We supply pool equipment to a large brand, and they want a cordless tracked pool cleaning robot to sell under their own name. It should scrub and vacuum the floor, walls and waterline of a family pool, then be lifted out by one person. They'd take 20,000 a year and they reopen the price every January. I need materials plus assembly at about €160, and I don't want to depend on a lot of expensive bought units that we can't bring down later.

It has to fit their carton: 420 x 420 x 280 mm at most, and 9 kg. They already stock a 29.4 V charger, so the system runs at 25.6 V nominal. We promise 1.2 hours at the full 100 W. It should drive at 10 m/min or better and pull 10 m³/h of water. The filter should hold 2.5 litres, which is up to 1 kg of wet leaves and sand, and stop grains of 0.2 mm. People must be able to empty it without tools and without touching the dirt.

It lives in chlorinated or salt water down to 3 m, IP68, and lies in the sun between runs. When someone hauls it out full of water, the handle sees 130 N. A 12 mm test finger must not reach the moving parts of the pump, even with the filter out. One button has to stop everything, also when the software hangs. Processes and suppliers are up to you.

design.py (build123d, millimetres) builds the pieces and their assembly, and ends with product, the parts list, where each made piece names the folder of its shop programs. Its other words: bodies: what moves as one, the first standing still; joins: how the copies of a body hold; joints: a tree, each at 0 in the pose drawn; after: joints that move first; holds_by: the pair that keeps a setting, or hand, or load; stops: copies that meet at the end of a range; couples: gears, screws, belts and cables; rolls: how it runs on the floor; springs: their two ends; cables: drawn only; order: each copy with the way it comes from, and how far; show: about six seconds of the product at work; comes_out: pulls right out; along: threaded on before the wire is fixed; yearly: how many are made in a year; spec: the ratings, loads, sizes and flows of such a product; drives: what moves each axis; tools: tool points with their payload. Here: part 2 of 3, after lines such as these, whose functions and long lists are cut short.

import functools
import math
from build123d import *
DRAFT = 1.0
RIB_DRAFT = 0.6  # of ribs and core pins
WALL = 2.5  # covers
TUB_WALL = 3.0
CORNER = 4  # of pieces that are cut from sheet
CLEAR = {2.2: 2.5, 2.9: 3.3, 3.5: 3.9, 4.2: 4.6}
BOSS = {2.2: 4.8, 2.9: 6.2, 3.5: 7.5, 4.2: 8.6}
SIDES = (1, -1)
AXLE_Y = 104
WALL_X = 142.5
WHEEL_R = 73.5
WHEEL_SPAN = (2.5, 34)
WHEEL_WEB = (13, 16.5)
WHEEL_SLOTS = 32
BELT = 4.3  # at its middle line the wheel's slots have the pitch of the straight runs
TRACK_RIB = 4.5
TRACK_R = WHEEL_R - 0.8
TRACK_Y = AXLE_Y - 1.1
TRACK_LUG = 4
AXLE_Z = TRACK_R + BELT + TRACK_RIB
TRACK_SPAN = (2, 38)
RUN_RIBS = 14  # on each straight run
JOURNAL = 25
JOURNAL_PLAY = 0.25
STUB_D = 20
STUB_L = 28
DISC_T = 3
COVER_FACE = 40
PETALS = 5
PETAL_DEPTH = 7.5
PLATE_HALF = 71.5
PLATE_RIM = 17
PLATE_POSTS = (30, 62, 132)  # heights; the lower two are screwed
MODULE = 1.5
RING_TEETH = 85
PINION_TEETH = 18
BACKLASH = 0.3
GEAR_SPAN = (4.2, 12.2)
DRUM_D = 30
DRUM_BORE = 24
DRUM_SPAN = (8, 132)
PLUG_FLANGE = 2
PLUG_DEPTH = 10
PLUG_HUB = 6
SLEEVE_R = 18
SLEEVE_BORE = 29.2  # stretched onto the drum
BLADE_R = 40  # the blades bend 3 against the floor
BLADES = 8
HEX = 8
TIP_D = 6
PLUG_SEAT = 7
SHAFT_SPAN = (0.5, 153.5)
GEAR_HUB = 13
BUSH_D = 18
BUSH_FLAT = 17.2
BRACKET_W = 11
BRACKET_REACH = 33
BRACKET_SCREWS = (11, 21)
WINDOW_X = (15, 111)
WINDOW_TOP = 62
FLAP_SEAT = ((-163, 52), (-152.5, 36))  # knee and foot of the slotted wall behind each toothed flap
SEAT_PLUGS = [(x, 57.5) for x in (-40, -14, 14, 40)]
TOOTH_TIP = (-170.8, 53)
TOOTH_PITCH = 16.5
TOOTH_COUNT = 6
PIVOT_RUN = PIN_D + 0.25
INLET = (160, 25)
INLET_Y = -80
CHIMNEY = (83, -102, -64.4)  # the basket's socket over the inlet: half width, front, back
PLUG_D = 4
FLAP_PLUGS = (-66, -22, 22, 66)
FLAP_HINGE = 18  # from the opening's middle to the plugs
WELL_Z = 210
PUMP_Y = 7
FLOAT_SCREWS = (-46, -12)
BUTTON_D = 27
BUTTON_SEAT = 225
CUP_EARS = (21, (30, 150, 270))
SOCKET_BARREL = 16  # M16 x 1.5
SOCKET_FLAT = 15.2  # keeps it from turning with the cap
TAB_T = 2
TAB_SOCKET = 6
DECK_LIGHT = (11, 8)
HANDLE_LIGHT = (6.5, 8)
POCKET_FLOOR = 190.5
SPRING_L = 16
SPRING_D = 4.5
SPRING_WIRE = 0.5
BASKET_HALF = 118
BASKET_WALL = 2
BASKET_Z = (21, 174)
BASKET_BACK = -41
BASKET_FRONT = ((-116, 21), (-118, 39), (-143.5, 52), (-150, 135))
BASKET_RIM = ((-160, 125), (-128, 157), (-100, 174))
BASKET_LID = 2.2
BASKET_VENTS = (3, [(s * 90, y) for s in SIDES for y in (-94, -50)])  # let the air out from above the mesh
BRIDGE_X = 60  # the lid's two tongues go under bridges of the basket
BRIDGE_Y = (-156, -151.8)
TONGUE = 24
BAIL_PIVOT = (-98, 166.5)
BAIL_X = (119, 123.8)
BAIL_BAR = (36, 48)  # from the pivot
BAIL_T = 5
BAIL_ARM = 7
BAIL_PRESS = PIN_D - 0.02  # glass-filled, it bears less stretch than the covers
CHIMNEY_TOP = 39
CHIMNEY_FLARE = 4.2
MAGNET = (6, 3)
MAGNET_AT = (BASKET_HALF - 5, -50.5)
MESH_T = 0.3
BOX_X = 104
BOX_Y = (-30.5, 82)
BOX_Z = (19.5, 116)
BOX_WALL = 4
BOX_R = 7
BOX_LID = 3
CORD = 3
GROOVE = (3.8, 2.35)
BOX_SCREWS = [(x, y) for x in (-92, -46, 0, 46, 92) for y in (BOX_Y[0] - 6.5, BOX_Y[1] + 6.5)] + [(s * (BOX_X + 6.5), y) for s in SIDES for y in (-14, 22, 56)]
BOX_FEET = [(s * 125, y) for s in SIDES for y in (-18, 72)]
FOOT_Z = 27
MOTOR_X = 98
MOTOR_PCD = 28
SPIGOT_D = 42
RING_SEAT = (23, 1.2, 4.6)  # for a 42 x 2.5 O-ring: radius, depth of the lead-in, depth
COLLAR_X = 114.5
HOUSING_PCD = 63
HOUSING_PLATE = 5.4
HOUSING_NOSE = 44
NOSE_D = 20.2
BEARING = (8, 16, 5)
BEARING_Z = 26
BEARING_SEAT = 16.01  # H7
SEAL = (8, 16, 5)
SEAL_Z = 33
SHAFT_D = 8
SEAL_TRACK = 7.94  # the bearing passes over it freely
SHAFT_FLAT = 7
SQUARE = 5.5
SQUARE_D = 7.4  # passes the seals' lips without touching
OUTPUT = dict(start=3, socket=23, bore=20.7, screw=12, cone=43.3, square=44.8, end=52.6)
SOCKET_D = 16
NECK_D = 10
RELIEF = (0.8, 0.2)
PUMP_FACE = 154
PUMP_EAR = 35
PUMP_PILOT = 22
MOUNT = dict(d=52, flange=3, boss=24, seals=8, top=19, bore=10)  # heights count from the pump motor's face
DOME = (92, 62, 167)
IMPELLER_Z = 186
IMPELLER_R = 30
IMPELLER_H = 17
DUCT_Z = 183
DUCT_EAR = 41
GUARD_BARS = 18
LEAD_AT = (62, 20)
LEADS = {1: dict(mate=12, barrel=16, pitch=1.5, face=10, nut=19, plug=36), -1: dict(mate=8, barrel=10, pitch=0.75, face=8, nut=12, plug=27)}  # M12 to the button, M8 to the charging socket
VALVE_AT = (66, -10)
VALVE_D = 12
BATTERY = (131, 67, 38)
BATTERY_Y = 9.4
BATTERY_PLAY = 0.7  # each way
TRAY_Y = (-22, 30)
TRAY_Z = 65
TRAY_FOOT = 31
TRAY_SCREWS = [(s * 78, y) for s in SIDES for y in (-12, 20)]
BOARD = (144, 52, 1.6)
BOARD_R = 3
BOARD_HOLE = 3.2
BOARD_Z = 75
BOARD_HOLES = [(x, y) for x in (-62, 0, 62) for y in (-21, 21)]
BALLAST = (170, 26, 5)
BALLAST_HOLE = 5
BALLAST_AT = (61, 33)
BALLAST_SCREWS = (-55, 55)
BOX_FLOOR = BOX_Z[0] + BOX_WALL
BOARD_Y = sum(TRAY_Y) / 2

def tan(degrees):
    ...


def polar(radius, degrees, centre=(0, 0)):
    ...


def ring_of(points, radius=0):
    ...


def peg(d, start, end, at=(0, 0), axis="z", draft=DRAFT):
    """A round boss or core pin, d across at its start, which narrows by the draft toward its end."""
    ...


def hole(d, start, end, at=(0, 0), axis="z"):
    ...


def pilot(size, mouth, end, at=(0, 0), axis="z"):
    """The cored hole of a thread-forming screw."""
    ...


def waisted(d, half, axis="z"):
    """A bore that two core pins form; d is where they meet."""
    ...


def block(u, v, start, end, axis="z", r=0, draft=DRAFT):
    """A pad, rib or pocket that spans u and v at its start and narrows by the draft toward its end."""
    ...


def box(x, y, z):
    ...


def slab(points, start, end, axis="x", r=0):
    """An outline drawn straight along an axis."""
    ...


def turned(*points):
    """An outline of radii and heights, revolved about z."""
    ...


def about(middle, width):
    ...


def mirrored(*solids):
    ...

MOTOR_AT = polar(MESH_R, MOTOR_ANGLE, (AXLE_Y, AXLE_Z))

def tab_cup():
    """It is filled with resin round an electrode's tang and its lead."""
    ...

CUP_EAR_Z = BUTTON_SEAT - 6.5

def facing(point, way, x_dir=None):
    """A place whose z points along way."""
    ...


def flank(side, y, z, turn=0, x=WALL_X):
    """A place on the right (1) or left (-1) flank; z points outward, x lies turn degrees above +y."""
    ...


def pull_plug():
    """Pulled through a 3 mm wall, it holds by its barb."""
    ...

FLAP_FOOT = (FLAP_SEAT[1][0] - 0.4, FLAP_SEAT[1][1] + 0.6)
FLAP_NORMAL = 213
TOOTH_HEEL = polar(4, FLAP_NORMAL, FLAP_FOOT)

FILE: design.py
def make_toothed_flap():
    """The pump's suction holds it on its seat. When the robot hangs by its handle it swings out, and the hull drains."""
    ((y0, z0), (y1, _)), (tip, level), top, thick = FLAP_SEAT, TOOTH_TIP, WINDOW_TOP - 0.3, 1.8
    sheet = slab([(y0, top), (y0, z0), FLAP_FOOT, polar(thick, FLAP_NORMAL, FLAP_FOOT), (y0 - thick, z0 - 0.5), (y0 - thick, top)], -60, 60)
    tooth = slab([(y0 - 1, level + 0.5), (tip, level), (tip, level - 1), TOOTH_HEEL, polar(1, FLAP_NORMAL, FLAP_FOOT), (y0 - 1, z0 - 0.3)], -8, 8)
    with BuildPart() as flap:
        add(sheet & block(about(0, WINDOW_X[1] - WINDOW_X[0] - 0.6), (20, 70), y1, tip, "y"))
        with GridLocations(TOOTH_PITCH, 0, TOOTH_COUNT, 1):
            add(tooth & slab([(-3.4, tip - 0.1), (3.4, tip - 0.1), (5.6, y1), (-5.6, y1)], 20, 70, "z"))
        with Locations(*(facing((x, y0, z), (0, 1, 0)) for x, z in SEAT_PLUGS)):
            add(pull_plug())
    return flap.part


# ---- Tracks and wheels
def track_stations(phase):
    """Places round the inside of the track, x pointing outward."""
    step, half = 2 * TRACK_Y / RUN_RIBS, WHEEL_SLOTS // 2
    one = [Location(polar(TRACK_R, a := -90 + (k + phase) * 180 / half, (TRACK_Y, 0)), a) for k in range(half)]
    one += [Location((TRACK_Y - (k + phase) * step, TRACK_R), 90) for k in range(RUN_RIBS)]
    return one + [Rot(Z=180) * place for place in one]


def make_track():
    inner, outer = TRACK_SPAN
    tip = BELT + TRACK_RIB
    rib = Solid.make_loft([ring_of([(r, -w, a), (r, w, a), (r, w, b), (r, -w, b)]) for r, w, a, b in ((BELT - 0.5, 2.5, inner + 0.4, outer - 0.4), (tip, 1.3, inner + 1.5, outer - 1.5))], ruled=True)
    with BuildPart() as track:
        with BuildSketch(Plane.XY.offset(inner)):
            SlotCenterToCenter(2 * TRACK_Y, 2 * (TRACK_R + BELT))
            SlotCenterToCenter(2 * TRACK_Y, 2 * TRACK_R, mode=Mode.SUBTRACT)
        extrude(amount=outer - inner)
        with Locations(*track_stations(0.5)):
            add(rib)
        with Locations(*track_stations(0)):  # lugs drive it, and bear against the wheels' webs in a turn
            add(slab([(0.5, -2.6), (0.5, 2.6), (-TRACK_LUG, 1.7), (-TRACK_LUG, -1.7)], inner + 0.5, WHEEL_WEB[0] - 0.5, "z"))
    return track.part


def gear_face(teeth, root, tip, thinning):
    """Involute teeth of 20 degrees, the first on the x axis."""
    pitch = MODULE * teeth / 2
    base = pitch * math.cos(math.radians(20))
    involute = lambda r: math.degrees(math.tan(a := math.acos(min(base / r, 1))) - a)
    half = lambda r: math.degrees((math.pi * MODULE / 2 - thinning) / (2 * pitch)) + involute(pitch) - involute(r)
    start, edges = max(root, base), []
    radii = start, (start + tip) / 2, tip
    for k in range(teeth):
        middle = 360 * k / teeth
        rise, fall = [polar(r, middle - half(r)) for r in radii], [polar(r, middle + half(r)) for r in radii[::-1]]
        after = middle + 360 / teeth - half(start)
        feet = [polar(root, middle + half(start)), polar(root, after)] if root < base else []
        gap = [fall[-1], *feet, polar(start, after)]
        edges += [Edge.make_three_point_arc(*rise), Edge.make_line(rise[-1], fall[0]), Edge.make_three_point_arc(*fall)]
        edges += [Edge.make_line(a, b) for a, b in zip(gap, gap[1:])]
    return Face(Wire(edges))


SNAP_R = WHEEL_R - WALL
SNAP_Z = WHEEL_SPAN[1] - 4


def make_wheel():
    (inner, outer), (web0, web1) = WHEEL_SPAN, WHEEL_WEB
    ring, hub, start, end, teeth = MODULE * RING_TEETH / 2, JOURNAL / 2 + 3, 2.2, STUB_L - 0.2, 8
    bore = lambda z: (JOURNAL + JOURNAL_PLAY) / 2 - z * tan(0.55)
    with BuildPart() as wheel:
        add(turned(  # the cover's groove has ramps of 45 and 16 degrees, over which it strips
            (bore(start), start), (hub - 0.2, start), (hub, web0), (SNAP_R - 0.1, web0), (SNAP_R + 0.05, inner), (WHEEL_R - 0.2, inner), (WHEEL_R, web0),
            (WHEEL_R - 0.35, outer), (SNAP_R + 0.4, outer), (SNAP_R, outer - 1), (SNAP_R - 0.05, SNAP_Z + 1.1), (SNAP_R + 0.55, SNAP_Z + 0.5), (SNAP_R + 0.5, SNAP_Z - 1), (SNAP_R - 0.08, SNAP_Z - 3), (SNAP_R - 0.35, web1),
            (hub, web1), (hub - 0.2, end), (bore(end), end),
        ))
        add(peg(2 * (ring + 4.1), web0, web0 - teeth))  # ring gear
        extrude(Pos(Z=web0) * gear_face(RING_TEETH, ring - 0.87 * MODULE, ring + 1.25 * MODULE, -BACKLASH / 2), amount=teeth, dir=(0, 0, -1), mode=Mode.SUBTRACT)
        add(turned((bore(start), start), (hub - 0.2, start), (hub, web0), (bore(web0), web0)))
        with PolarLocations(0, WHEEL_SLOTS):
            add(block((SNAP_R - 1, WHEEL_R + 1), about(0, 5.8), web0, inner - 1, draft=-DRAFT), mode=Mode.SUBTRACT)
        with PolarLocations(0, 10):
            add(block((hub - 1, SNAP_R + 1), about(0, 2), web1 - 1, web1 + 8, draft=RIB_DRAFT))
        with PolarLocations(32, 5, 18):  # water passes the web
            add(hole(9, web0 - 1, web1 + 1), mode=Mode.SUBTRACT)
        with PolarLocations(0, 10, 18):  # slots at the rim leave no air in the pool, and no water out of it
            add(block((ring + 4.4, SNAP_R - 0.6), about(0, 9), web1, web0, r=0.8), mode=Mode.SUBTRACT)
    return wheel.part


def petal(wall=0):
    """A recess of the wheel cover, on the x axis."""
    mouth = ((6, 0, 5), (44, 23, 20), (64.5, 12.5, 5))
    floor = ((21, 0, 9), (46, 17.5, 12), (59.5, 9, 4))
    wires = []
    for ((nose, _, r0), (x1, y1, r1), (x2, y2, r2)), z in ((mouth, COVER_FACE + 0.01), (floor, COVER_FACE - PETAL_DEPTH)):
        with BuildSketch(Plane.XY.offset(z - wall)) as outline:
            Polygon((nose, 0), (x1, -y1), (x2, -y2), (x2, y2), (x1, y1), align=None)
            for x, radius in ((nose, r0), (x1, r1), (x2, r2)):
                fillet([v for v in outline.vertices() if abs(v.X - x) < 1e-3], radius)
            if wall:
                offset(amount=0.5 * wall)
        wires.append(outline.sketch.face().outer_wire())
    return Solid.make_loft(wires, ruled=True)


def spoke_groove(wall=0):
    """A wedge between two petals that deepens toward the rim."""
    top = COVER_FACE + 0.01 - wall
    mouth = [(24, -1.6, top), (60 + wall, -6 - 0.4 * wall, top), (60 + wall, 6 + 0.4 * wall, top), (24, 1.6, top)]
    floor = [(25, -1.2, top - 0.15), (57.5 + wall, -4 - 0.4 * wall, top - 3), (57.5 + wall, 4 + 0.4 * wall, top - 3), (25, 1.2, top - 0.15)]
    return Solid.make_loft([ring_of(mouth, 1), ring_of(floor, 0.8)], ruled=True)


def make_wheel_cover():
    face, seat, wall = COVER_FACE, WHEEL_SPAN[1], 2.4
    skirt = SNAP_R - 0.2
    with BuildPart() as room:
        add(turned((0, SNAP_Z - 4), (skirt - 1.5, SNAP_Z - 4), (skirt - 1.7, seat + 2), (65.5, face - wall), (0, face - wall)))
        with PolarLocations(0, PETALS):
            add(petal(wall), mode=Mode.SUBTRACT)
        with PolarLocations(0, PETALS, 180 / PETALS):
            add(spoke_groove(wall), mode=Mode.SUBTRACT)
    with BuildPart() as cover:
        add(turned(
            (0, SNAP_Z - 2.5), (skirt - 0.4, SNAP_Z - 2.5), (SNAP_R + 0.4, SNAP_Z - 0.7), (SNAP_R + 0.4, SNAP_Z + 0.55), (skirt, SNAP_Z + 1.15), (skirt + 0.05, seat),
            (WHEEL_R - 0.7, seat), (WHEEL_R - 0.8, seat + 2), (67, face), (0, face),
        ))
        fillet(cover.edges().group_by(Axis.Z)[-1].filter_by(GeomType.CIRCLE), 4)
        add(room.part, mode=Mode.SUBTRACT)
        with PolarLocations(0, PETALS):
            add(petal(), mode=Mode.SUBTRACT)
        with PolarLocations(0, PETALS, 180 / PETALS):
            add(spoke_groove(), mode=Mode.SUBTRACT)
        add(peg(5, seat - 0.01, face, (WHEEL_R - 0.2, 0), draft=-DRAFT), mode=Mode.SUBTRACT)  # notch to prise it off
    return cover.part


def make_axle_bushing():
    with BuildPart() as bushing:
        add([peg(JOURNAL + 6, 0, 2), peg(JOURNAL, 0, STUB_L, draft=0.55)])
        add(peg(STUB_D + 0.2, 0, STUB_L, draft=0.55), mode=Mode.SUBTRACT)
        with PolarLocations(0, 2):  # lugs astride the stub's fins
            add([block((6.5, 10.8), (s * 1.6, s * 3.6), STUB_L - 3, 2, draft=0.55) for s in SIDES])
    return bushing.part


def make_axle_disc():
    with BuildPart() as disc:
        add(peg(JOURNAL + 5, 0, DISC_T))
        with PolarLocations(0, 2):
            add(block((5.5, 9.5), about(0, 2.6), 0.5, -5))
        add(hole(CLEAR[4.2], -1, DISC_T + 1), mode=Mode.SUBTRACT)
    return disc.part


def side_plate_body(wall=0):
    crest, flange, half = TRACK_SPAN[1] - wall, TRACK_SPAN[1] - 5.5 - wall, PLATE_HALF - wall
    edge = WHEEL_R + 2.5 + wall
    with BuildPart() as plate:
        add(block(about(0, 124 - 2 * wall), (-half, half), PLATE_RIM - wall, crest))
        with Locations((AXLE_Y, 0), (-AXLE_Y, 0)):
            add(turned((0, 10), (edge - 0.3, 10), (edge, flange), (87 + 0.4 * wall, flange), (88 + 0.4 * wall, flange + 1.8), (94, flange + 4.2), (102, crest), (102, 40), (0, 40)), mode=Mode.SUBTRACT)
    return plate.part


def make_side_plate():
    with BuildPart() as plate:
        add(side_plate_body())
        add(side_plate_body(2.8), mode=Mode.SUBTRACT)
        for z in PLATE_POSTS:
            at = 0, z - AXLE_Z
            add(peg(BOSS[3.5] + 0.4, TRACK_SPAN[1] - 2, 0, at, draft=RIB_DRAFT))
            add([peg(CLEAR[3.5] + 0.3, 0, 19, at, draft=RIB_DRAFT), pilot(3.5, 19, TRACK_SPAN[1] - 3.5, at)], mode=Mode.SUBTRACT)
    return plate.part


# ---- Gears and brushes
def gear_blank(hub_start, hub_end):
    pitch, (inner, outer) = MODULE * PINION_TEETH / 2, GEAR_SPAN
    with BuildPart() as gear:
        extrude(Pos(Z=inner) * gear_face(PINION_TEETH, pitch - 1.25 * MODULE, pitch + MODULE, BACKLASH / 2), amount=outer - inner, dir=(0, 0, 1))
        add(peg(2 * pitch - 8.4, outer, inner + 2.6), mode=Mode.SUBTRACT)
        add([peg(GEAR_HUB, inner + 1, hub_start, draft=0.5), peg(GEAR_HUB, inner + 1, hub_end)])
    return gear.part


def flatted(d, flat, start, end, draft=0):
    """A round with one flat, which faces +x."""
    return peg(d, start, end, draft=draft) & block((-d, flat - d / 2), (-d, d), start, end, draft=draft)


def hexagon(across, start, end):
    return slab([polar(across / math.sqrt(3), 60 * k) for k in range(6)], start, end, "z")


def hexagon_socket(across, start, end):
    """Two core pins meet in its middle, where it is narrowest; both mouths are chamfered."""
    middle = (start + end) / 2
    section = lambda z, mouth=0: ring_of([(*polar((across + mouth + 2 * abs(z - middle) * tan(RIB_DRAFT)) / math.sqrt(3), 60 * k), z) for k in range(6)])
    return Solid.make_loft([section(start, 1.2), section(start + 1), section(middle), section(end - 1), section(end, 1.2)], ruled=True)


def square(across, start, end):
    return box(about(0, across), about(0, across), (start, end))


PINION_HUB = (MOTOR_X + OUTPUT["square"] - WALL_X, MOTOR_X + OUTPUT["end"] + 0.2 - WALL_X)
BUSH_END = DRUM_SPAN[1] + PLUG_FLANGE + 0.5 - WALL_X


def make_pinion():
    with BuildPart() as pinion:
        add(gear_blank(*PINION_HUB))
        add(hole(SQUARE_D + 0.2, 0, 12) & square(SQUARE + 0.06, 0, 12), mode=Mode.SUBTRACT)
    return pinion.part


def make_brush_gear():
    with BuildPart() as gear:
        add(gear_blank(BUSH_END, GEAR_SPAN[1]))
        add(hexagon_socket(HEX - 0.09, BUSH_END, GEAR_SPAN[1]), mode=Mode.SUBTRACT)
    return gear.part


BUSH_FLANGE = -2.95  # lies against the inside of the brush bay


def make_brush_bush():
    """It slips in from the brush bay; its flat keeps it from turning, and the brush keeps it in."""
    face = GEAR_SPAN[0] - 0.5
    with BuildPart() as bush:
        add([flatted(BUSH_D - 0.05, BUSH_FLAT - 0.05, BUSH_FLANGE, face, 0.5), hole(BUSH_D + 4, BUSH_FLANGE - 2, BUSH_FLANGE), peg(BUSH_D, BUSH_FLANGE - 2, BUSH_END, draft=2)])
        chamfer(bush.faces().sort_by(Axis.Z)[-1].edges(), 0.5)
        add([peg(GEAR_HUB + 0.28, face, BUSH_END, draft=0.5), peg(GEAR_HUB + 1.1, face, face - 0.8, draft=30)], mode=Mode.SUBTRACT)
    return bush.part


def brush_shaft_steps():
    """Radii and places of the journal, of the centre plug's seat and of the hexagon's lead-in."""
    tip, seat, shoulder = SHAFT_SPAN[0], DRUM_SPAN[0] - PLUG_FLANGE, DRUM_SPAN[0] + PLUG_DEPTH
    journal = [(TIP_D / 2 - 0.5, tip), (TIP_D / 2, tip + 0.5), (TIP_D / 2, seat), (PLUG_SEAT / 2, seat + 1)]
    return [*journal, (PLUG_SEAT / 2, shoulder), (HEX / 2 + 1, shoulder + 3)]


def make_brush_shaft():
    """It lies along z, measured from the robot's middle."""
    tip, end = SHAFT_SPAN
    with BuildPart() as shaft:
        add(hexagon(HEX, tip, end))
        add(turned((0, tip), *brush_shaft_steps(), (HEX / 2 + 1, end), (0, end)), mode=Mode.INTERSECT)
    return shaft.part


def make_drum():
    with BuildPart() as drum:
        with BuildSketch():
            Circle(DRUM_D / 2)
            Circle(DRUM_BORE / 2, mode=Mode.SUBTRACT)
        extrude(amount=(DRUM_SPAN[1] - DRUM_SPAN[0]) / 2, both=True)
    return drum.part


def plug_blank(hub):
    """Its flange lies on the drum's end at z = 0; three holes let the drum flood."""
    with BuildPart() as plug:
        add([hole(DRUM_D, -PLUG_FLANGE, 0), peg(DRUM_BORE - 0.1, 0, PLUG_DEPTH, draft=RIB_DRAFT)])
        add(peg(DRUM_BORE - 3.8, PLUG_DEPTH, 0), mode=Mode.SUBTRACT)
        add(peg(GEAR_HUB, 0, hub))
        with PolarLocations(0, 3, 30):
            add(block((5.5, DRUM_BORE / 2 - 1), about(0, 1.5), -1, PLUG_DEPTH - 5))
        with PolarLocations(8.2, 3, 90):
            add(hole(3, -PLUG_FLANGE, 0), mode=Mode.SUBTRACT)
    return plug.part


def make_end_plug():
    """It alone drives the drum, so the two plugs need no clocking; the shaft slides through it."""
    with BuildPart() as plug:
        add(plug_blank(PLUG_HUB))
        add(hexagon_socket(HEX + 0.2, -PLUG_FLANGE, PLUG_HUB), mode=Mode.SUBTRACT)
    return plug.part


def make_centre_plug():
    """A funnel leads the shaft into its round bore, which holds it by a light press."""
    bore = PLUG_SEAT / 2 - 0.04
    with BuildPart() as plug:
        add(plug_blank(PLUG_DEPTH))
        add(turned((0, -PLUG_FLANGE), (bore, -PLUG_FLANGE), (bore, PLUG_HUB / 2), (GEAR_HUB / 2 - 1.1, PLUG_DEPTH), (0, PLUG_DEPTH)), mode=Mode.SUBTRACT)
    return plug.part


def make_blade_sleeve():
    length, count = DRUM_SPAN[1] - DRUM_SPAN[0], 6
    pitch = length / count
    blade = Solid.make_loft([ring_of([(r, -t, -w), (r, t, -w), (r, t, w), (r, -t, w)]) for r, t, w in ((SLEEVE_R - 1, 1.05, pitch / 2 - 0.8), (BLADE_R, 0.55, pitch / 2 - 1.2))], ruled=True)
    with BuildPart() as sleeve:
        Cylinder(SLEEVE_R, length)
        with Locations(*((0, 0, (k - (count - 1) / 2) * pitch) for k in range(count))), PolarLocations(0, BLADES):
            add(blade)
        Cylinder(SLEEVE_BORE / 2, length, mode=Mode.SUBTRACT)
    return sleeve.part


def make_centre_bracket():
    """Its bore lies along y; the foot's screws run along z."""
    foot, half = -BRACKET_REACH, BRACKET_W / 2
    with BuildPart() as bracket:
        for s in SIDES:
            add(peg(TIP_D + 6, 0, s * half, axis="y"))
            add(block((-3, BRACKET_SCREWS[1] + 3.6), (foot, foot + 3), 0, s * 4.5, "y", draft=0.5))
        add(slab([(-3, foot + 1), (7, foot + 1), (5, 0), (-5, 0)], -2, 2, "y"))
        add(waisted(TIP_D + 0.22, half, "y"), mode=Mode.SUBTRACT)
        add([hole(CLEAR[2.9], foot - 1, foot + 4, (k, 0)) for k in BRACKET_SCREWS], mode=Mode.SUBTRACT)
    return bracket.part


# ---- Filter basket
def basket_outline(inset, z, front=-170):
    x, y, corner = BASKET_HALF - inset, BASKET_BACK - inset, 20 - 0.6 * inset
    return ring_of([(x, front, z), (x, y - corner, z), (x - corner, y, z), (corner - x, y, z), (-x, y - corner, z), (-x, front, z)])


def basket_body(wall=0):
    front = [(y + wall, z + 0.55 * wall) for y, z in BASKET_FRONT]
    side_view = slab([(-30, 10), (front[0][0] + 0.5, 10), *front, (front[-1][0] - 2, 190), (-30, 190)], -130, 130)
    plan = Solid.make_loft([basket_outline(wall + (BASKET_Z[1] - z) * tan(DRAFT), z) for z in (BASKET_Z[0] + wall, 190)], ruled=True)

    def socket(grow, top, draft):
        return block(about(0, 2 * (CHIMNEY[0] + grow)), (CHIMNEY[1] - grow, CHIMNEY[2] + grow), BASKET_Z[0] - 1, top, r=3 + grow, draft=draft)

    chimney = socket(wall, CHIMNEY_TOP - TUB_WALL + wall * TUB_WALL / BASKET_WALL, DRAFT) + socket(1.2 * wall + CHIMNEY_FLARE, BASKET_Z[0] + 6.5, 35)  # flared to find the spigot
    return (side_view & plan) - chimney


def over_rim(height=0):
    rim = [(y - 0.4 * height, z + height) for y, z in BASKET_RIM]
    return slab([*rim, (-20, rim[-1][1]), (-20, 220), (rim[0][0], 220)], -140, 140)


BACK_MESH, SIDE_MESH, VENT_MESH = (184, 132), (64, 98), (9, 9)
BACK_MESH_Z, SIDE_MESH_AT = 99, (-97, 100)


def mesh_places():
    """On the inner faces of the back wall and both side walls; z points into the basket."""
    lean, inset = tan(DRAFT), lambda z: BASKET_WALL + (BASKET_Z[1] - z) * tan(DRAFT)
    back = facing((0, BASKET_BACK - inset(BACK_MESH_Z), BACK_MESH_Z), (0, -1, lean), (1, 0, 0))
    return [back, *(facing((s * (BASKET_HALF - inset(SIDE_MESH_AT[1])), *SIDE_MESH_AT), (-s, 0, lean), (0, 1, 0)) for s in SIDES)]


def basket_windows(size, across):
    w, h = (size[0] - 4) / across, (size[1] - 4) / 2
    return [block(about((k - (across - 1) / 2) * w, w - 6), about(s * h / 2, h - 6), -3, 1, r=3, draft=0) for k in range(across) for s in SIDES]


def magnet_pocket(way):
    """In the basket's rim (-1) or in its lid (1). The magnet goes in from behind, and its pull seats it on a lip."""
    r = MAGNET[0] / 2
    return Pos(*MAGNET_AT, BASKET_Z[1]) * turned(*((u, way * w) for u, w in ((0, 0), (r - 0.5, 0), (r - 0.05, 0.45), (r - 0.05, 4), (r + 0.3, 4.6), (0, 4.6))))


def bridges():
    (start, end), (wall, rim) = BRIDGE_Y, BASKET_FRONT[-1]
    over_tongue = over_rim(BASKET_LID + 0.3)
    bridge = box(about(BRIDGE_X, TONGUE + 5), BRIDGE_Y, (0, 200)) & (over_tongue - over_rim(2 * BASKET_LID + 0.3))
    cheek = slab([(start, rim - 4), (wall + 2, rim - 13), (wall + 1.5, rim + 1.5), (end, rim + end - wall), (end, rim + 3), (start, rim - 1)], 0, 100)
    return mirrored(bridge, *(cheek & box(about(BRIDGE_X + s * (TONGUE + 3) / 2, 2), (-170, 0), (0, 200)) for s in SIDES))


BAIL_STOP = (BAIL_PIVOT[0] + BAIL_ARM / 2 + 2.5, BAIL_PIVOT[1] - 8)  # the bail's tail meets this peg when it is upright
BAIL_REST = math.degrees(math.asin((BASKET_Z[1] + BASKET_LID - BAIL_PIVOT[1]) / math.hypot(BAIL_BAR[0], BAIL_T / 2)) + math.atan2(BAIL_T / 2, BAIL_BAR[0]))
BAIL_UP = round(90 - BAIL_REST, 1)


def make_basket():
    top, wall = BASKET_Z[1], BASKET_HALF - 1.5
    back, *sides = mesh_places()
    with BuildPart() as basket:
        add(basket_body())
        add(mirrored(block((BASKET_HALF - 22, BASKET_HALF), (BASKET_BACK - 22, BASKET_BACK), top, top - 2.5, r=1), peg(9.4, top, top - 4.6, MAGNET_AT)))
        add([basket_body(BASKET_WALL), over_rim()], mode=Mode.SUBTRACT)
        add(bridges())
        add(mirrored(peg(9, wall, BAIL_X[0] - 0.3, BAIL_PIVOT, "x"), peg(5.1, wall, BAIL_X[1] - 1, BAIL_STOP, "x")))
        add(mirrored(hole(PIVOT_RUN, wall - 3, BAIL_X[0], BAIL_PIVOT, "x")), mode=Mode.SUBTRACT)
        add(mirrored(magnet_pocket(-1)), mode=Mode.SUBTRACT)
        add(block(about(0, INLET[0]), about(INLET_Y, INLET[1] - 1), CHIMNEY_TOP - 4, CHIMNEY_TOP + 1, r=2), mode=Mode.SUBTRACT)
        add([hole(PLUG_D + 0.1, CHIMNEY_TOP - 4, CHIMNEY_TOP + 1, (x, INLET_Y - FLAP_HINGE)) for x in FLAP_PLUGS], mode=Mode.SUBTRACT)
        add([back * w for w in basket_windows(BACK_MESH, 4)] + [place * w for place in sides for w in basket_windows(SIDE_MESH, 1)], mode=Mode.SUBTRACT)
    return basket.part


def make_basket_lid():
    """Tongues hold its front and magnets its back; a skirt laps the basket's wall all round."""
    top, (front, _), skirt = BASKET_Z[1], BASKET_FRONT[-1], 5
    sheet = over_rim() - over_rim(BASKET_LID)
    inset = lambda z: 5.2 - (top - z) * tan(RIB_DRAFT)
    inside = Solid.make_loft([basket_outline(inset(z), z, front - 0.4 + inset(z)) for z in (120, 190)], ruled=True)
    with BuildPart() as lid:
        add(sheet & block(about(0, 2 * BASKET_HALF + 2), (front - 1.5, BASKET_BACK + 1), 120, 190))
        add(mirrored(sheet & block(about(BRIDGE_X, TONGUE + 0.4), (BRIDGE_Y[0] - 0.6, front + 2), 120, 145)))
        add((basket_body(BASKET_WALL + 0.25) & (over_rim(-skirt) - over_rim(1))) - inside)
        add(mirrored(peg(9.4, top, top + 4.6, MAGNET_AT)))
        add(mirrored(block(about(40, 2.2), (-88, -72), top + 1, POCKET_FLOOR - WALL - 0.3)))  # the shut lid keeps these down when the mesh clogs
        add(mirrored(magnet_pocket(1)), mode=Mode.SUBTRACT)
        add([peg(BASKET_VENTS[0], top + BASKET_LID, top, at) for at in BASKET_VENTS[1]], mode=Mode.SUBTRACT)
    return lid.part


def make_bail():
    """It turns about x and reaches along y."""
    (inner, outer), (near, far) = BAIL_X, BAIL_BAR
    with BuildPart() as bail:
        for s in SIDES:
            add(block((-outer + 0.5, outer - 0.5), BAIL_BAR, 0, s * BAIL_T / 2, r=3))
            add(mirrored(block(BAIL_X, (-11, far - 2), 0, s * BAIL_ARM / 2, r=1.5, draft=RIB_DRAFT)))
            add(block((3 - inner, inner - 3), (near + 2.4, far - 2.4), s * BAIL_T / 2, s * 1.1, r=1.5, draft=5), mode=Mode.SUBTRACT)
        add(mirrored(hole(BAIL_PRESS, inner - 1, outer + 1, axis="x")), mode=Mode.SUBTRACT)
    return bail.part


def make_mesh(size):
    with BuildPart() as mesh:
        with BuildSketch():
            RectangleRounded(*size, CORNER)
        extrude(amount=MESH_T)  # woven with 180 micron openings, drawn as a sheet
    return mesh.part


def make_back_mesh():
    return make_mesh(BACK_MESH)


def make_side_mesh():
    return make_mesh(SIDE_MESH)


def make_vent_mesh():
    return make_mesh(VENT_MESH)


# ---- Sealed box
def box_plan(grow, start, end, draft=DRAFT):
    return block(about(0, 2 * (BOX_X + grow)), (BOX_Y[0] - grow, BOX_Y[1] + grow), start, end, r=max(BOX_R + grow, 1), draft=draft)


def housing_screws():
    return [polar(HOUSING_PCD / 2, 45 + 90 * k, MOTOR_AT) for k in range(4)]


CORD_AT = 0.2  # the cord's middle line, outside the wall's face


def ring_seat():
    """The bore for a spigot with its O-ring; its mouth, with a lead-in, lies at z = 0 and it runs toward -z."""
    radius, lead_in, depth = RING_SEAT
    bore = SPIGOT_D / 2 + 0.3
    return turned((0, 0), (radius + 0.7, 0), (radius, -lead_in), (radius, -depth), (bore, -depth), (bore - 0.15, -19), (0, -19))


def spigot_root(z, way):
    """The step at a spigot's root, which pushes the O-ring past the lead-in."""
    radius, lead_in, _ = RING_SEAT
    return [(radius - 0.2, z), (radius - 0.2, z + way * lead_in), (SPIGOT_D / 2, z + way * lead_in)]


END_BOSS = 9.2  # the bosses at the box's ends stop short of the collars


def box_pilots():
    return [pilot(3.5, BOX_Z[1], BOX_Z[1] - (11 if abs(x) < BOX_X else END_BOSS), (x, y)) for x, y in BOX_SCREWS]

def make_motor_box():
    bottom, top = BOX_Z
    with BuildPart() as tub:
        add([box_plan(0, top, bottom), box_plan(10.5, top, top - 3), box_plan(3.8, top, top - 5.2)])
        add([peg(BOSS[3.5], top - 1, top - 13.5, (x, y)) for x, y in BOX_SCREWS if abs(x) < BOX_X])
        add([block(about(x, 2), (y, BOX_Y[y > 0] - math.copysign(2, y)), top - 1, top - 11) for x, y in BOX_SCREWS if abs(x) < BOX_X])
        add(mirrored(*(block(about(y, BOSS[3.5] - 1), (top - END_BOSS, top - 1), BOX_X - 2, x + 3.6, "x") for x, y in BOX_SCREWS if x > BOX_X)))
        # a collar and four bosses for each drive housing
        add(mirrored(peg(SPIGOT_D + 10.5, BOX_X - 3, COLLAR_X, MOTOR_AT, "x"), *(peg(BOSS[3.5], BOX_X - 3, COLLAR_X, at, "x") for at in housing_screws())))
        add([flank(s, *MOTOR_AT, 45 + 90 * k, BOX_X - 3) * block((SPIGOT_D / 2 + 4, HOUSING_PCD / 2 - 2.5), about(0, 2.2), 0, 11.5) for s in SIDES for k in range(4)])
        for x, y in BOX_FEET:  # wide slots let the box follow the drives' noses
            if x > 0:
                foot = box((BOX_X - 4, x + 5), about(y, 14), (FOOT_Z, FOOT_Z + 3)) - [hole(CLEAR[4.2] + 1, 0, 40, (x + 0.5, y)), box((x + 0.5, x + 6), about(y, CLEAR[4.2] + 1), (0, 40))]
                gussets = [slab([(BOX_X - 4, FOOT_Z + 1), (x - 5, FOOT_Z + 1), (x - 5, FOOT_Z + 3), (BOX_X - 4, FOOT_Z + 16)], y + s * 5, y + s * 7, "y") for s in SIDES]
                add(mirrored(foot.fuse(*gussets) & block(about(y, 14.2), (FOOT_Z - 1, 60), BOX_X - 4, x + 6, "x", draft=0.5)))
        add(box_plan(-BOX_WALL, top, BOX_FLOOR), mode=Mode.SUBTRACT)
        add(box_plan(CORD_AT + GROOVE[0] / 2, top, top - GROOVE[1], 0) - box_plan(CORD_AT - GROOVE[0] / 2, top, top - 3, 0), mode=Mode.SUBTRACT)
        add([flank(s, *MOTOR_AT, x=COLLAR_X) * ring_seat() for s in SIDES], mode=Mode.SUBTRACT)
        add(mirrored(*(pilot(3.5, COLLAR_X, COLLAR_X - 11, at, "x") for at in housing_screws())), mode=Mode.SUBTRACT)
        add(box_pilots(), mode=Mode.SUBTRACT)
        # floor: bosses of tray and ballast, a fence for the battery
        posts = [(at, TRAY_FOOT, 2.9) for at in TRAY_SCREWS] + [((x, BALLAST_AT[0]), BALLAST_AT[1], 4.2) for x in BALLAST_SCREWS]
        add([peg(BOSS[size], BOX_FLOOR - 1, z, at) for at, z, size in posts])
        add([pilot(size, z, BOX_FLOOR - 0.5, at) for at, z, size in posts], mode=Mode.SUBTRACT)
        add(block((-60, 60), about(BATTERY_Y + BATTERY[1] / 2 + BATTERY_PLAY + 1.1, 2.2), BOX_FLOOR - 1, BOX_FLOOR + 11))
        add(mirrored(block(about(BATTERY[0] / 2 + BATTERY_PLAY + 1.1, 2.2), (-6, 14), BOX_FLOOR - 1, BOX_FLOOR + 13, draft=RIB_DRAFT)))
    return tub.part


def make_box_gasket():
    """It lies with its middle plane at z = 0."""
    with BuildSketch() as plan:
        RectangleRounded(2 * (BOX_X + CORD_AT), BOX_Y[1] - BOX_Y[0] + 2 * CORD_AT, BOX_R + CORD_AT)
    path = plan.sketch.wire()
    with BuildPart() as gasket:
        with BuildSketch(Plane(path @ 0, z_dir=path % 0)):
            Circle(CORD / 2)
        sweep(path=path)
    return gasket.part


def dome(wall=0):
    return block(about(0, DOME[0] + 2 - 2 * wall), about(PUMP_Y, DOME[1] + 2 - 2 * wall), BOX_Z[1] - 0.01 * wall, DOME[2] - wall, r=24 - wall)


MOUNT_SEAT = PUMP_FACE + MOUNT["flange"]


def make_box_cover():
    seat, top, pump = BOX_Z[1], BOX_Z[1] + BOX_LID, (0, PUMP_Y)
    with BuildPart() as cover:
        add([box_plan(10.5, seat, top), dome()])
        add(box_plan(-BOX_WALL - 0.3, seat, seat - 3) - box_plan(-BOX_WALL - 2.1, seat, seat - 3, -DRAFT))  # locating lip
        add(box_plan(1, top - 1, top + 5) - box_plan(-1, top - 1, top + 5, -DRAFT))  # stiffens the rim over the cord
        add([block(about(x, 2), (PUMP_Y + DOME[1] / 2 - 9 * (x != 0), BOX_Y[1]), top - 1, top + 5) for x in (-30, 0, 30)])
        add(block(about(0, 2 * BOX_X), about(58, 2), top - 1, top + 5))
        add(dome(BOX_LID), mode=Mode.SUBTRACT)
        add(peg(SPIGOT_D + 10.5, DOME[2] - 1, MOUNT_SEAT, pump))
        add(mirrored(peg(BOSS[3.5], DOME[2] - 1, PUMP_FACE, (PUMP_EAR, PUMP_Y)), peg(BOSS[3.5] + 0.3, DOME[2] - 1, DUCT_Z, (DUCT_EAR, PUMP_Y))))
        add(facing((*pump, MOUNT_SEAT), (0, 0, -1)) * ring_seat(), mode=Mode.SUBTRACT)
        add(mirrored(pilot(3.5, PUMP_FACE, DOME[2] - 2.3, (PUMP_EAR, PUMP_Y)), pilot(3.5, DUCT_Z, DOME[2], (DUCT_EAR, PUMP_Y))), mode=Mode.SUBTRACT)
        add([hole(lead["barrel"] + 0.2, seat, top, (s * LEAD_AT[0], LEAD_AT[1])) for s, lead in LEADS.items()], mode=Mode.SUBTRACT)  # M12 and M8 panel sockets
        add(hole(VALVE_D + 0.2, seat, top, VALVE_AT), mode=Mode.SUBTRACT)  # M12 relief valve; the box is leak-tested through it
        add([hole(CLEAR[3.5], seat, top, at) for at in BOX_SCREWS], mode=Mode.SUBTRACT)
    return cover.part


def seal_bore(floor, mouth):
    """It takes two lip seals, with grease between them."""
    r = SEAL[1] / 2
    return [(r + 0.45, mouth), (r, mouth - 1), (r, floor)]


def mount_outline():
    """Radii and heights of the pump mount's outside, from the wet end down."""
    boss, spigot, deck, top = MOUNT["boss"] / 2, SPIGOT_D / 2, DOME[2] - PUMP_FACE, MOUNT["top"]
    return [(boss - 0.5, top), (boss, top - 0.5), (boss, deck), (spigot - 0.8, deck), (spigot, deck - 1.5), *spigot_root(MOUNT["flange"], 1)[::-1], (MOUNT["d"] / 2, MOUNT["flange"]), (MOUNT["d"] / 2, 0)]


PILOT_DEPTH = 2.5


def make_pump_mount():
    """The pump motor's face lies on z = 0, with heat paste; the other end stands in the pump's flow and takes its 17 W."""
    pilot_r, bore = PUMP_PILOT / 2, MOUNT["bore"] / 2
    inside = [(pilot_r + 0.5, 0), (pilot_r, 0.5), (pilot_r, PILOT_DEPTH), (bore, PILOT_DEPTH), (bore, MOUNT["seals"]), *seal_bore(MOUNT["seals"], MOUNT["top"])[::-1]]
    with BuildPart() as mount:
        add(turned(*mount_outline(), *inside))
    return mount.part


HOUSING_SEAT = COLLAR_X - MOTOR_X
BEARING_END = BEARING_Z + BEARING[2]


def make_drive_housing():
    """The gear motor's face lies on z = 0. The bearing comes in with the shaft from this side, the seals last from the other."""
    spigot, seat, bore = SPIGOT_D / 2, HOUSING_SEAT, BEARING_SEAT / 2
    with BuildPart() as housing:
        add(turned(
            (11.05, 0), (spigot - 0.8, 0), (spigot - 0.15, 1.5), (spigot, seat - 5), *spigot_root(seat, -1)[::-1], (spigot + 4.8, seat), (spigot + 4.8, seat + 3), (spigot - 3, seat + 3), (spigot - 3.2, HOUSING_PLATE),
            (NOSE_D / 2 + 0.4, HOUSING_PLATE), (NOSE_D / 2 - 0.02, HOUSING_NOSE), *seal_bore(SEAL_Z, HOUSING_NOSE), (6.5, SEAL_Z), (6.5, BEARING_END),
            (bore, BEARING_END), (bore, BEARING_Z - 0.5), (8.35, BEARING_Z - 1.5), (8.57, 2.7), (11.05, 2.7),
        ))
        with PolarLocations(0, 4, 45):
            add(block((spigot + 1, HOUSING_PCD / 2 + 4), about(0, 8), seat, seat + 3, r=3))
        with PolarLocations(0, 4):
            add(block((9.3, spigot - 2), about(0, 2), HOUSING_PLATE - 1, seat + 2))
        with PolarLocations(HOUSING_PCD / 2, 4, 45):
            add(hole(CLEAR[3.5], seat, seat + 3), mode=Mode.SUBTRACT)
        with PolarLocations(MOTOR_PCD / 2, 4, 45):
            add(hole(3.2, 0, HOUSING_PLATE), mode=Mode.SUBTRACT)
    return housing.part


END_THREAD = 10
DRILL_POINT = 0.3  # of the diameter


def make_output_shaft():
    """It lies along z, measured from the gear motor's face; the set screw faces +x."""
    o, socket, neck, shaft, track, tip = OUTPUT, SOCKET_D / 2, NECK_D / 2, SHAFT_D / 2, SEAL_TRACK / 2, SQUARE_D / 2
    with BuildPart() as output:
        add(turned(
            (shaft + 0.4, o["start"]), (socket - 0.4, o["start"]), (socket, o["start"] + 0.4), (socket, o["socket"] - 0.4), (socket - 0.4, o["socket"]), (neck, o["socket"]), (neck, BEARING_Z),
            (shaft - RELIEF[1], BEARING_Z), (shaft - RELIEF[1], BEARING_Z + RELIEF[0]), (shaft, BEARING_Z + RELIEF[0]), (shaft, BEARING_END), (track, BEARING_END + 0.5), (track, o["cone"]), (tip, o["square"]),
            (tip, o["end"] - 1), (tip - 1, o["end"]), (0, o["end"]), (0, o["bore"] + DRILL_POINT * SHAFT_D), (shaft, o["bore"]), (shaft, o["start"] + 0.4),
        ))
        add(square(SOCKET_D, o["square"], 60) - square(SQUARE, o["square"], 60), mode=Mode.SUBTRACT)
        add([hole(3, o["end"] - END_THREAD, 60), hole(2.5, o["end"] - END_THREAD - 1.5, 60), hole(4, 0, 9, (0, o["screw"]), "x")], mode=Mode.SUBTRACT)  # M3 and M4
    return output.part


def impeller_blade(under=False):
    """A left-handed blade of 53 pitch, which lifts the water as it turns anticlockwise; or all that lies under it."""
    wires, rise, thick = [], IMPELLER_H / 2 - 1.3, 1.3
    for r in (4, IMPELLER_R + 0.5):
        w, middle = 0.85 * r, IMPELLER_H / 2
        section = [(-w, middle - rise), (w, middle + rise), (w, -1), (-w, -1)] if under else [(-w, middle - rise + thick), (w, middle + rise + thick), (w, middle + rise - thick), (-w, middle - rise - thick)]
        wires.append(ring_of([(r, -y, z) for y, z in section[::-1]]))
    return Solid.make_loft(wires, ruled=True)


def make_impeller():
    with BuildPart() as impeller:
        with PolarLocations(0, 3):
            add(impeller_blade())
        add(hole(2 * IMPELLER_R, -1, IMPELLER_H + 1), mode=Mode.INTERSECT)
        under = [impeller_blade(under=True).rotate(Axis.Z, 120 * k) for k in range(3)]
        add(peg(13.4, 0, IMPELLER_H) - under)  # the hub's draft turns round under each blade
        add([peg(12.6, 0, IMPELLER_H, draft=-DRAFT) & region for region in under])
        add([flatted(6.28, 5.28, 0, IMPELLER_H - 3, RIB_DRAFT), hole(5.2, 0, IMPELLER_H)], mode=Mode.SUBTRACT)
    return impeller.part


def make_duct():
    bore, height = IMPELLER_R + 1, WELL_Z - 0.2 - DUCT_Z
    with BuildPart() as duct:
        add(turned((bore + 3, 0), (bore + 5.8, 0), (bore + 5.7, 3), (bore + 2.3, 6), (bore + 2, height), (bore - 0.25, height), (bore, 5), (bore + 0.8, 2.2)))
        add(mirrored(block((bore + 3.5, DUCT_EAR + 4.5), about(0, 10), 0, 3, r=1.5)))
        add(mirrored(hole(CLEAR[3.5], 0, 3, (DUCT_EAR, 0))), mode=Mode.SUBTRACT)
        with PolarLocations(0, GUARD_BARS, 180 / GUARD_BARS):  # keep fingers from the impeller
            add(block((bore + 3, bore + 5.6), about(0, 2.2), 1, DOME[2] + 1 - DUCT_Z))
    return duct.part


def over_tray(depth=0):
    x, foot, top = BATTERY[0] / 2 + BATTERY_PLAY + WALL - depth, TRAY_FOOT + WALL - depth, TRAY_Z + WALL - depth
    half = [(x, top), (x + 3, foot), (100, foot), (100, 100)]
    return slab(half + [(-u, v) for u, v in half[::-1]], -50, 60, "y")


def make_battery_tray():
    posts = [(x, BOARD_Y + y) for x, y in BOARD_HOLES]
    with BuildPart() as tray:
        add(over_tray(WALL) - over_tray())
        add(block(about(0, 2 * TRAY_SCREWS[0][0] + 12), (TRAY_Y[0] - 0.6, TRAY_Y[1] + 0.6), TRAY_FOOT, BOARD_Z), mode=Mode.INTERSECT)
        add([peg(BOSS[2.9], TRAY_Z + 1, BOARD_Z, at) for at in posts])
        add([block((-60, 60), about(BOARD_Y + y, 1.6), TRAY_Z + 1, TRAY_Z + 6) for y in (-21, 21)])
        add([pilot(2.9, BOARD_Z, TRAY_Z + 1.3, at) for at in posts] + [hole(CLEAR[2.9], TRAY_FOOT - 1, TRAY_FOOT + 3, at) for at in TRAY_SCREWS], mode=Mode.SUBTRACT)
    return tray.part


PAD = (110, 40, 5)


def make_battery_pad():
    with BuildPart() as pad:
        with BuildSketch():
            RectangleRounded(*PAD[:2], CORNER)
        extrude(amount=PAD[2])
    return pad.part


def make_ballast():
    with BuildPart() as ballast:
        with BuildSketch():
            RectangleRounded(*BALLAST[:2], CORNER)
            with Locations(*((x, 0) for x in BALLAST_SCREWS)):
                Circle(BALLAST_HOLE / 2, mode=Mode.SUBTRACT)
        extrude(amount=BALLAST[2])
    return ballast.part


def make_main_board():
    with BuildPart() as board:
        with BuildSketch():
            RectangleRounded(*BOARD[:2], BOARD_R)
            with Locations(*BOARD_HOLES):
                Circle(BOARD_HOLE / 2, mode=Mode.SUBTRACT)
        extrude(amount=BOARD[2])
    return board.part


# ---- Fittings of the top cover
BUTTON_FLANGE = 1.5  # as squeezed
BUTTON_BOARD = (26, 1.6)
BUTTON_BOARD_Z = -9.6  # from the button's seat
POUR_HOLES = (3, [(s * 5.5, 0) for s in SIDES])  # the resin passes the board
BUTTON_PARTS = dict(U1=(0, 0, 0), C1=(0, -2.8, 0), C2=(0, 2.8, 0), R1=(-9.5, 2, 90), R2=(0, 9.5, 0), R3=(-9.5, -2, 90), R4=(9.5, 2, 90), R5=(9.5, -2, 90))  # place and turn
WIRE_PADS = dict(D1=(-5, 6), D2=(0, 6), J2=(5, 6))  # a pair for each light, and one for the electrodes
SOT_23, CHIP_0603 = (2.6, 3, 1.25), (1.7, 0.9, 0.9)
RESIN_TOP = -5.3
BUTTON_MAGNET = -0.5  # 25 mT at the Hall switch, and 63 after 2.5 of travel
CUP_FLOOR = -16
FLOAT = (58, 136, 64)  # with 0.49 litres each the robot weighs 3 to 4 N in water
FLOAT_STAND = 15
FLOAT_WEB = 10
CAP_THREAD = (20, 1.5, 5.5)  # M20 x 1.5 on the charging socket
CAP_R = 13.6
CAP_H = 15
CAP_PAD = CAP_H + 1.5
CAP_TAP = CAP_THREAD[2] + 2 * CAP_THREAD[1] + 0.2  # the tap's lead lies past the socket's thread
SOCKET_FLANGE = 1.5
LENS_T = 2.8
LED_SEAT = -LENS_T - 4
LED_CUP = -14
WIRE_D = 0.8
TETHER = dict(eye=1.6, turn=1.5, ring=14, reach=57)


def make_button():
    r = BUTTON_D / 2
    with BuildPart() as button:
        add(turned((0, -BUTTON_FLANGE - 0.15), (r + 2, -BUTTON_FLANGE - 0.15), (r + 2, 0.15), (r, 0.15), (r, 11), (r - 6, 12.3), (0, 12.5)))
        fillet([e for e in button.edges().filter_by(GeomType.CIRCLE) if abs(e.center().Z - 11) < 0.01], 2.5)
        add(turned((0, -3), (r - 1.6, -3), (r - 1.8, 8.4), (r - 3, 9.9), (0, 10.7)), mode=Mode.SUBTRACT)
        add(peg(MAGNET[0] + 3.4, 11, BUTTON_MAGNET))  # carries the magnet
        add(hole(MAGNET[0] + 0.05, BUTTON_MAGNET, BUTTON_MAGNET + MAGNET[1]), mode=Mode.SUBTRACT)
    return button.part


def cup_inside():
    board = BUTTON_BOARD[0] / 2
    return [(BUTTON_D / 2 - 0.2, -BUTTON_FLANGE), (board + 0.08, BUTTON_BOARD_Z), (board - 1, BUTTON_BOARD_Z), (board - 1.3, CUP_FLOOR + 2), (4.5, CUP_FLOOR + 2), (4.5, CUP_FLOOR)]


def make_button_cup():
    r, rim, ears = BUTTON_D / 2, -BUTTON_FLANGE, CUP_EAR_Z - BUTTON_SEAT
    with BuildPart() as cup:
        add(turned((r + 0.3, CUP_FLOOR), (r + 2.1, ears - 2), (r + 2.1, ears), (r + 2, rim), *cup_inside()))
        with PolarLocations(0, 3, CUP_EARS[1][0]):
            add(block((r + 1, CUP_EARS[0] + 3), about(0, 6.5), ears, ears - 2, r=1.5))
        add(block((-20, 20), about(0, 3), rim, rim - 2.5), mode=Mode.SUBTRACT)  # lets water in over the resin, so that depth does not press the button
        add([hole(CLEAR[2.2], ears - 2, ears, polar(CUP_EARS[0], a)) for a in CUP_EARS[1]], mode=Mode.SUBTRACT)
    return cup.part


def make_button_board():
    with BuildPart() as board:
        with BuildSketch():
            Circle(BUTTON_BOARD[0] / 2)
            with Locations(*POUR_HOLES[1]):
                Circle(POUR_HOLES[0] / 2, mode=Mode.SUBTRACT)
        extrude(amount=BUTTON_BOARD[1])
    return board.part


def make_potting():
    """One pour covers both sides of the board and all its parts."""
    with BuildPart() as resin:
        add(turned((0, -BUTTON_FLANGE), *cup_inside(), (0, CUP_FLOOR)))
        split(bisect_by=Plane.XY.offset(RESIN_TOP), keep=Keep.BOTTOM)
        add(Pos(Z=BUTTON_BOARD_Z) * make_button_board(), mode=Mode.SUBTRACT)
        for name, (x, y, turn) in BUTTON_PARTS.items():
            with Locations(Location((x, y, BUTTON_BOARD_Z + BUTTON_BOARD[1]), turn)):
                Box(*(SOT_23 if name == "U1" else CHIP_0603), align=(Align.CENTER, Align.CENTER, Align.MIN), mode=Mode.SUBTRACT)
    return resin.part


def make_charging_cap(tapped=True):
    d, pitch, _ = CAP_THREAD
    with BuildPart() as cap:
        add(turned((0, 0), (CAP_R, 0), (CAP_R - 0.2, CAP_H - 4), (CAP_R - 1.4, CAP_H - 3), (CAP_R - 1.8, CAP_H - 0.8), (CAP_R - 2.6, CAP_H), (0, CAP_H)))
        with PolarLocations(0, 16):
            add(block((CAP_R - 1, CAP_R + 0.8), about(0, 2), 0, CAP_H - 4.4))
        add([peg(d - pitch + 0.25, 0, CAP_H - 2, draft=RIB_DRAFT), hole(d + 5, 0, 1.6)], mode=Mode.SUBTRACT)
        if tapped:
            add(hole(d, 0, CAP_TAP), mode=Mode.SUBTRACT)
        add([peg(BOSS[2.9], CAP_H - 1, CAP_PAD), peg(BOSS[2.2], CAP_H - 1, CAP_PAD - 5.3)])
        add(pilot(2.2, CAP_PAD, CAP_PAD - 4.3), mode=Mode.SUBTRACT)
    return cap.part


def tether_bends():
    """From the eye under the cap's screw to the pull ring: ("feed", length) or ("bend", angle, radius)."""
    t = TETHER
    swing = lambda r: math.degrees(math.acos(t["turn"] / (r + t["turn"])))
    neck = lambda r: (r + t["turn"]) * math.sin(math.radians(swing(r)))
    return [("bend", 290, t["eye"]), ("bend", -swing(t["eye"]), t["turn"]), ("feed", t["reach"] - neck(t["eye"]) - neck(t["ring"])), ("bend", -swing(t["ring"]), t["turn"]), ("bend", 348, t["ring"])]


def tether_start():
    """Its first point and heading, so that the eye lies round the origin and the stem along +x."""
    heading = -sum(step[1] for step in tether_bends()[:2])
    return polar(TETHER["eye"], heading - 90), heading


def make_tether():
    (at, heading), edges = tether_start(), []
    for kind, amount, *radius in tether_bends():
        if kind == "feed":
            edges.append(Edge.make_line(at, at := polar(amount, heading, at)))
            continue
        side = math.copysign(90, amount)
        centre = polar(radius[0], heading + side, at)
        points = [polar(radius[0], heading - side + amount * k / 2, centre) for k in range(3)]
        edges.append(Edge.make_three_point_arc(*points))
        at, heading = points[-1], heading + amount
    path = Wire(edges)
    with BuildPart() as tether:
        with BuildSketch(Plane(path @ 0, z_dir=path % 0)):
            Circle(WIRE_D / 2)
        sweep(path=path)
    return tether.part


def led_cup():
    return peg(4.05, LED_CUP, LED_SEAT, draft=RIB_DRAFT)


def make_light_guide(size):
    """Its lens looks along +z; the cup behind it takes an LED, and is filled with resin."""
    with BuildPart() as guide:
        Box(size[0] - 0.1, size[1] - 0.1, LENS_T, align=(Align.CENTER, Align.CENTER, Align.MAX))
        add(peg(6.35, -LENS_T, LED_CUP, draft=0.5))
        add([hole(3.1, LED_SEAT, -LENS_T + 0.4), led_cup()], mode=Mode.SUBTRACT)
    return guide.part


def make_light_potting():
    with BuildPart() as resin:
        add(led_cup())
        add(Pos(Z=LED_SEAT - 1) * make_led(), mode=Mode.SUBTRACT)
    return resin.part


def make_deck_light():
    return make_light_guide(DECK_LIGHT)


def make_handle_light():
    return make_light_guide(HANDLE_LIGHT)


def tab_outline():
    half = [(2.2, -TAB_SOCKET - 5), (2.55, -TAB_SOCKET - 3), (2.55, 0), (3.5, 0), (3.5, 6), (5, 7), (5, 16)]
    return half + [(-x, y) for x, y in half[::-1]]


def make_sensor_tab():
    """Its shoulders lie on the x axis; its tang takes the lead."""
    with BuildPart() as tab:
        with BuildSketch():
            Polygon(*tab_outline(), align=None)
        extrude(amount=TAB_T)
    return tab.part


def make_tab_potting():
    with BuildPart() as resin:
        add(tab_cup())
        add(Pos(0, TAB_T / 2, WELL_Z) * Rot(X=90) * make_sensor_tab(), mode=Mode.SUBTRACT)
    return resin.part


def make_float():
    with BuildPart() as foam:
        bottom = -FLOAT_STAND - FLOAT[2]
        add(block(about(0, FLOAT[0]), about(0, FLOAT[1]), -FLOAT_STAND, bottom, r=6))
        fillet(foam.edges().group_by(Axis.Z)[0], 3)
        for y in FLOAT_SCREWS:
            add(peg(24, -FLOAT_STAND, 0, (0, y), draft=8))
            add([hole(6.2, -FLOAT_WEB, 0, (0, y)), peg(12.4, bottom, -FLOAT_WEB, (0, y))], mode=Mode.SUBTRACT)
    return foam.part


def make_latch_spring():
    with BuildPart() as spring:
        add(hole(SPRING_D, 0, SPRING_L) - hole(SPRING_D - 2 * SPRING_WIRE, 0, SPRING_L))
    return spring.part


# ---- Bought parts
GEARBOX_L, CAN_L, ENCODER_L = 39.5, 45, 11
PUMP_D, PUMP_L = 52, 55
SCREW_RING = (3, 0.8, 0.6)  # under a sealing screw's head: bore and cord of the O-ring, depth of its groove
PANEL_RING = (1.5, 1.15)  # in a panel socket's flange: cord of the O-ring, depth of its groove
PANEL_TAIL = 9
PANEL_NUT = 3


def make_screw(d, length, pointed=True, sealing=False):
    """Cross-recessed pan head."""
    head, high = (1.9 * d, 0.83 * d) if pointed else (6 if sealing else 5.6, 2.4)
    tip = [(0.1 * d, -length), (d / 2, 0.8 * d - length)] if pointed else [(d / 2 - 0.35, -length), (d / 2, 0.35 - length)]
    with BuildPart() as screw:
        add(turned((0, -length), *tip, (d / 2, 0), (head / 2, 0), (head / 2, 0.5 * high), (0.43 * head, 0.8 * high), (0.3 * head, high), (0, high)))
        with PolarLocations(0, 2, 0, 180):
            add(slab([(-0.28 * head, high + 0.1), (0.28 * head, high + 0.1), (0.08 * head, 0.3 * high), (-0.08 * head, 0.3 * high)], -0.12 * d, 0.12 * d, "y"), mode=Mode.SUBTRACT)
        if sealing:
            add(hole(d + 2, 0, SCREW_RING[2]) - hole(d, 0, SCREW_RING[2]), mode=Mode.SUBTRACT)
    return screw.part


def make_ring(bore, outside, high, edge=0):
    with BuildPart() as ring:
        add(hole(outside, 0, high))
        if edge:
            chamfer(ring.edges().filter_by(GeomType.CIRCLE), edge)
        add(hole(bore, 0, high), mode=Mode.SUBTRACT)
    return ring.part


def make_o_ring(bore, cord):
    with BuildPart() as ring:
        Torus((bore + cord) / 2, cord / 2)
    return ring.part


def make_magnet():
    with BuildPart() as magnet:
        add(hole(MAGNET[0], 0, MAGNET[1]))
        chamfer(magnet.edges().filter_by(GeomType.CIRCLE), 0.5)
    return magnet.part


def make_set_screw():
    with BuildPart() as screw:
        add(turned((0, -5), (1.55, -5), (2, -4.5), (2, 0), (0, 0)))
        add(hexagon(2, -1.6, 0), mode=Mode.SUBTRACT)
    return screw.part


def make_nut(d, across, high, collar=0):
    with BuildPart() as nut:
        add(hexagon(across, 0, high))
        if collar:
            add(peg(across - 0.5, high, high + collar, draft=20))
        add(hole(d, 0, high + collar), mode=Mode.SUBTRACT)
    return nut.part


def make_lip_seal():
    r, outside, high = SEAL[0] / 2 - 0.2, SEAL[1] / 2 + 0.1, SEAL[2]  # lip and rim as they are before fitting
    with BuildPart() as seal:
        add(turned((r, 0.3), (r + 0.8, 0), (outside, 0), (outside, high), (outside - 1.1, high), (outside - 1.2, 1.4), (r + 1.6, 1.4), (r + 1.7, high - 0.4), (r + 0.8, high - 0.4), (r, high - 1.4), (r + 0.7, 1.4), (r, 0.7)))
    return seal.part


def make_gear_motor():
    rear = -GEARBOX_L - CAN_L
    with BuildPart() as motor:
        add([hole(36, -GEARBOX_L, 0), hole(35.8, rear, -GEARBOX_L), hole(32, rear - ENCODER_L, rear), hole(22, 0, 2.5)])
        add(box(about(17, 5), about(0, 12), (rear - 9, rear - 3)))  # six-way plug
        with PolarLocations(MOTOR_PCD / 2, 4, 45):
            add(hole(3, -7, 0), mode=Mode.SUBTRACT)
        add(hole(SHAFT_D + 0.2, -7, 3), mode=Mode.SUBTRACT)
    return motor.part


def make_gear_motor_shaft():
    with BuildPart() as shaft:
        add([hole(SHAFT_D, -6.9, 5), flatted(SHAFT_D, SHAFT_FLAT, 5, 20)])
    return shaft.part


def make_pump_motor():
    with BuildPart() as motor:
        add([hole(PUMP_D, -PUMP_L, 0), hole(PUMP_PILOT - 0.05, 0, 2), block(about(0, 2 * PUMP_EAR + 10), about(0, 14), -3, 0, r=5, draft=0)])
        add([hole(SHAFT_D + 0.2, -PUMP_L + 3, 3), hole(38.4, -PUMP_L + 10, -10), *mirrored(hole(CLEAR[3.5], -3, 0, (PUMP_EAR, 0)))], mode=Mode.SUBTRACT)
    return motor.part


def make_pump_rotor():
    seat = IMPELLER_Z - PUMP_FACE
    with BuildPart() as rotor:
        add([hole(SHAFT_D, -PUMP_L + 3.1, seat - 1.5), peg(SHAFT_D, seat - 1.5, seat, draft=11)])  # its cone leads the seals on
        add([hole(37.6, -PUMP_L + 11, -11), flatted(6, 5, seat, seat + IMPELLER_H - 3.5), hole(5, seat + IMPELLER_H - 3.5, seat + IMPELLER_H + 7.5)])
    return rotor.part


def make_battery():
    with BuildPart() as battery:
        Box(*BATTERY, align=(Align.CENTER, Align.CENTER, Align.MIN))
        fillet(battery.edges().filter_by(Axis.Y), 9)
    return battery.part


def make_panel_socket(mate, barrel, face, **_):  # shell, insert and contacts are drawn as one
    """It is fitted from behind the panel, whose back lies at z = 0."""
    with BuildPart() as socket:
        add([hole(barrel + 5.5, -3, 0), hole(barrel, -PANEL_TAIL, face)])
        add([hole(barrel + 4, -PANEL_RING[1], 0) - hole(barrel, -PANEL_RING[1], 0), hole(mate, 1, face)], mode=Mode.SUBTRACT)
    return socket.part


def make_lead_plug(mate, face, plug, **_):  # ring, pins and overmould are drawn as one
    """The socket's mouth lies at z = 0."""
    r = mate / 2 + 1.3
    with BuildPart() as body:
        add(turned((0, 1.5 - face), (mate / 2, 1.5 - face), (mate / 2, 0), (r, 0), (r, 8), (r - 0.6, 8), (r - 0.6, plug - 12), (3, plug), (0, plug)))
    return body.part


def make_relief_valve():  # its sprung poppet is not drawn
    """The panel's front lies at z = 0."""
    with BuildPart() as valve:
        add([hole(VALVE_D, -9, 1), hexagon(17, 1, 4), hole(16, 4, 10)])
        add(hole(7, -9, 2), mode=Mode.SUBTRACT)
        with PolarLocations(8, 6):
            add(box((-1.5, 2), about(0, 4), (5, 8)), mode=Mode.SUBTRACT)
    return valve.part


def make_charging_socket():
    d, _, length = CAP_THREAD
    top = SOCKET_FLANGE + length
    with BuildPart() as socket:
        add([hole(2 * CAP_R - 0.6, 0, SOCKET_FLANGE), hole(d, SOCKET_FLANGE, top), flatted(SOCKET_BARREL, SOCKET_FLAT, -12, 0), peg(12, -12, -22, draft=12)])
        add(hole(14, 0.5, top), mode=Mode.SUBTRACT)
        add([hole(2, 0.5, top - 1, (0, s * 4)) for s in SIDES])
    return socket.part


def make_led():
    with BuildPart() as led:
        add([hole(3.8, 0, 1), turned((0, 1), (1.5, 1), (1.5, 3.7), (1.1, 4.7), (0, 5.2)), box(about(0, 3), about(0, 0.5), (-4, 0))])
    return led.part
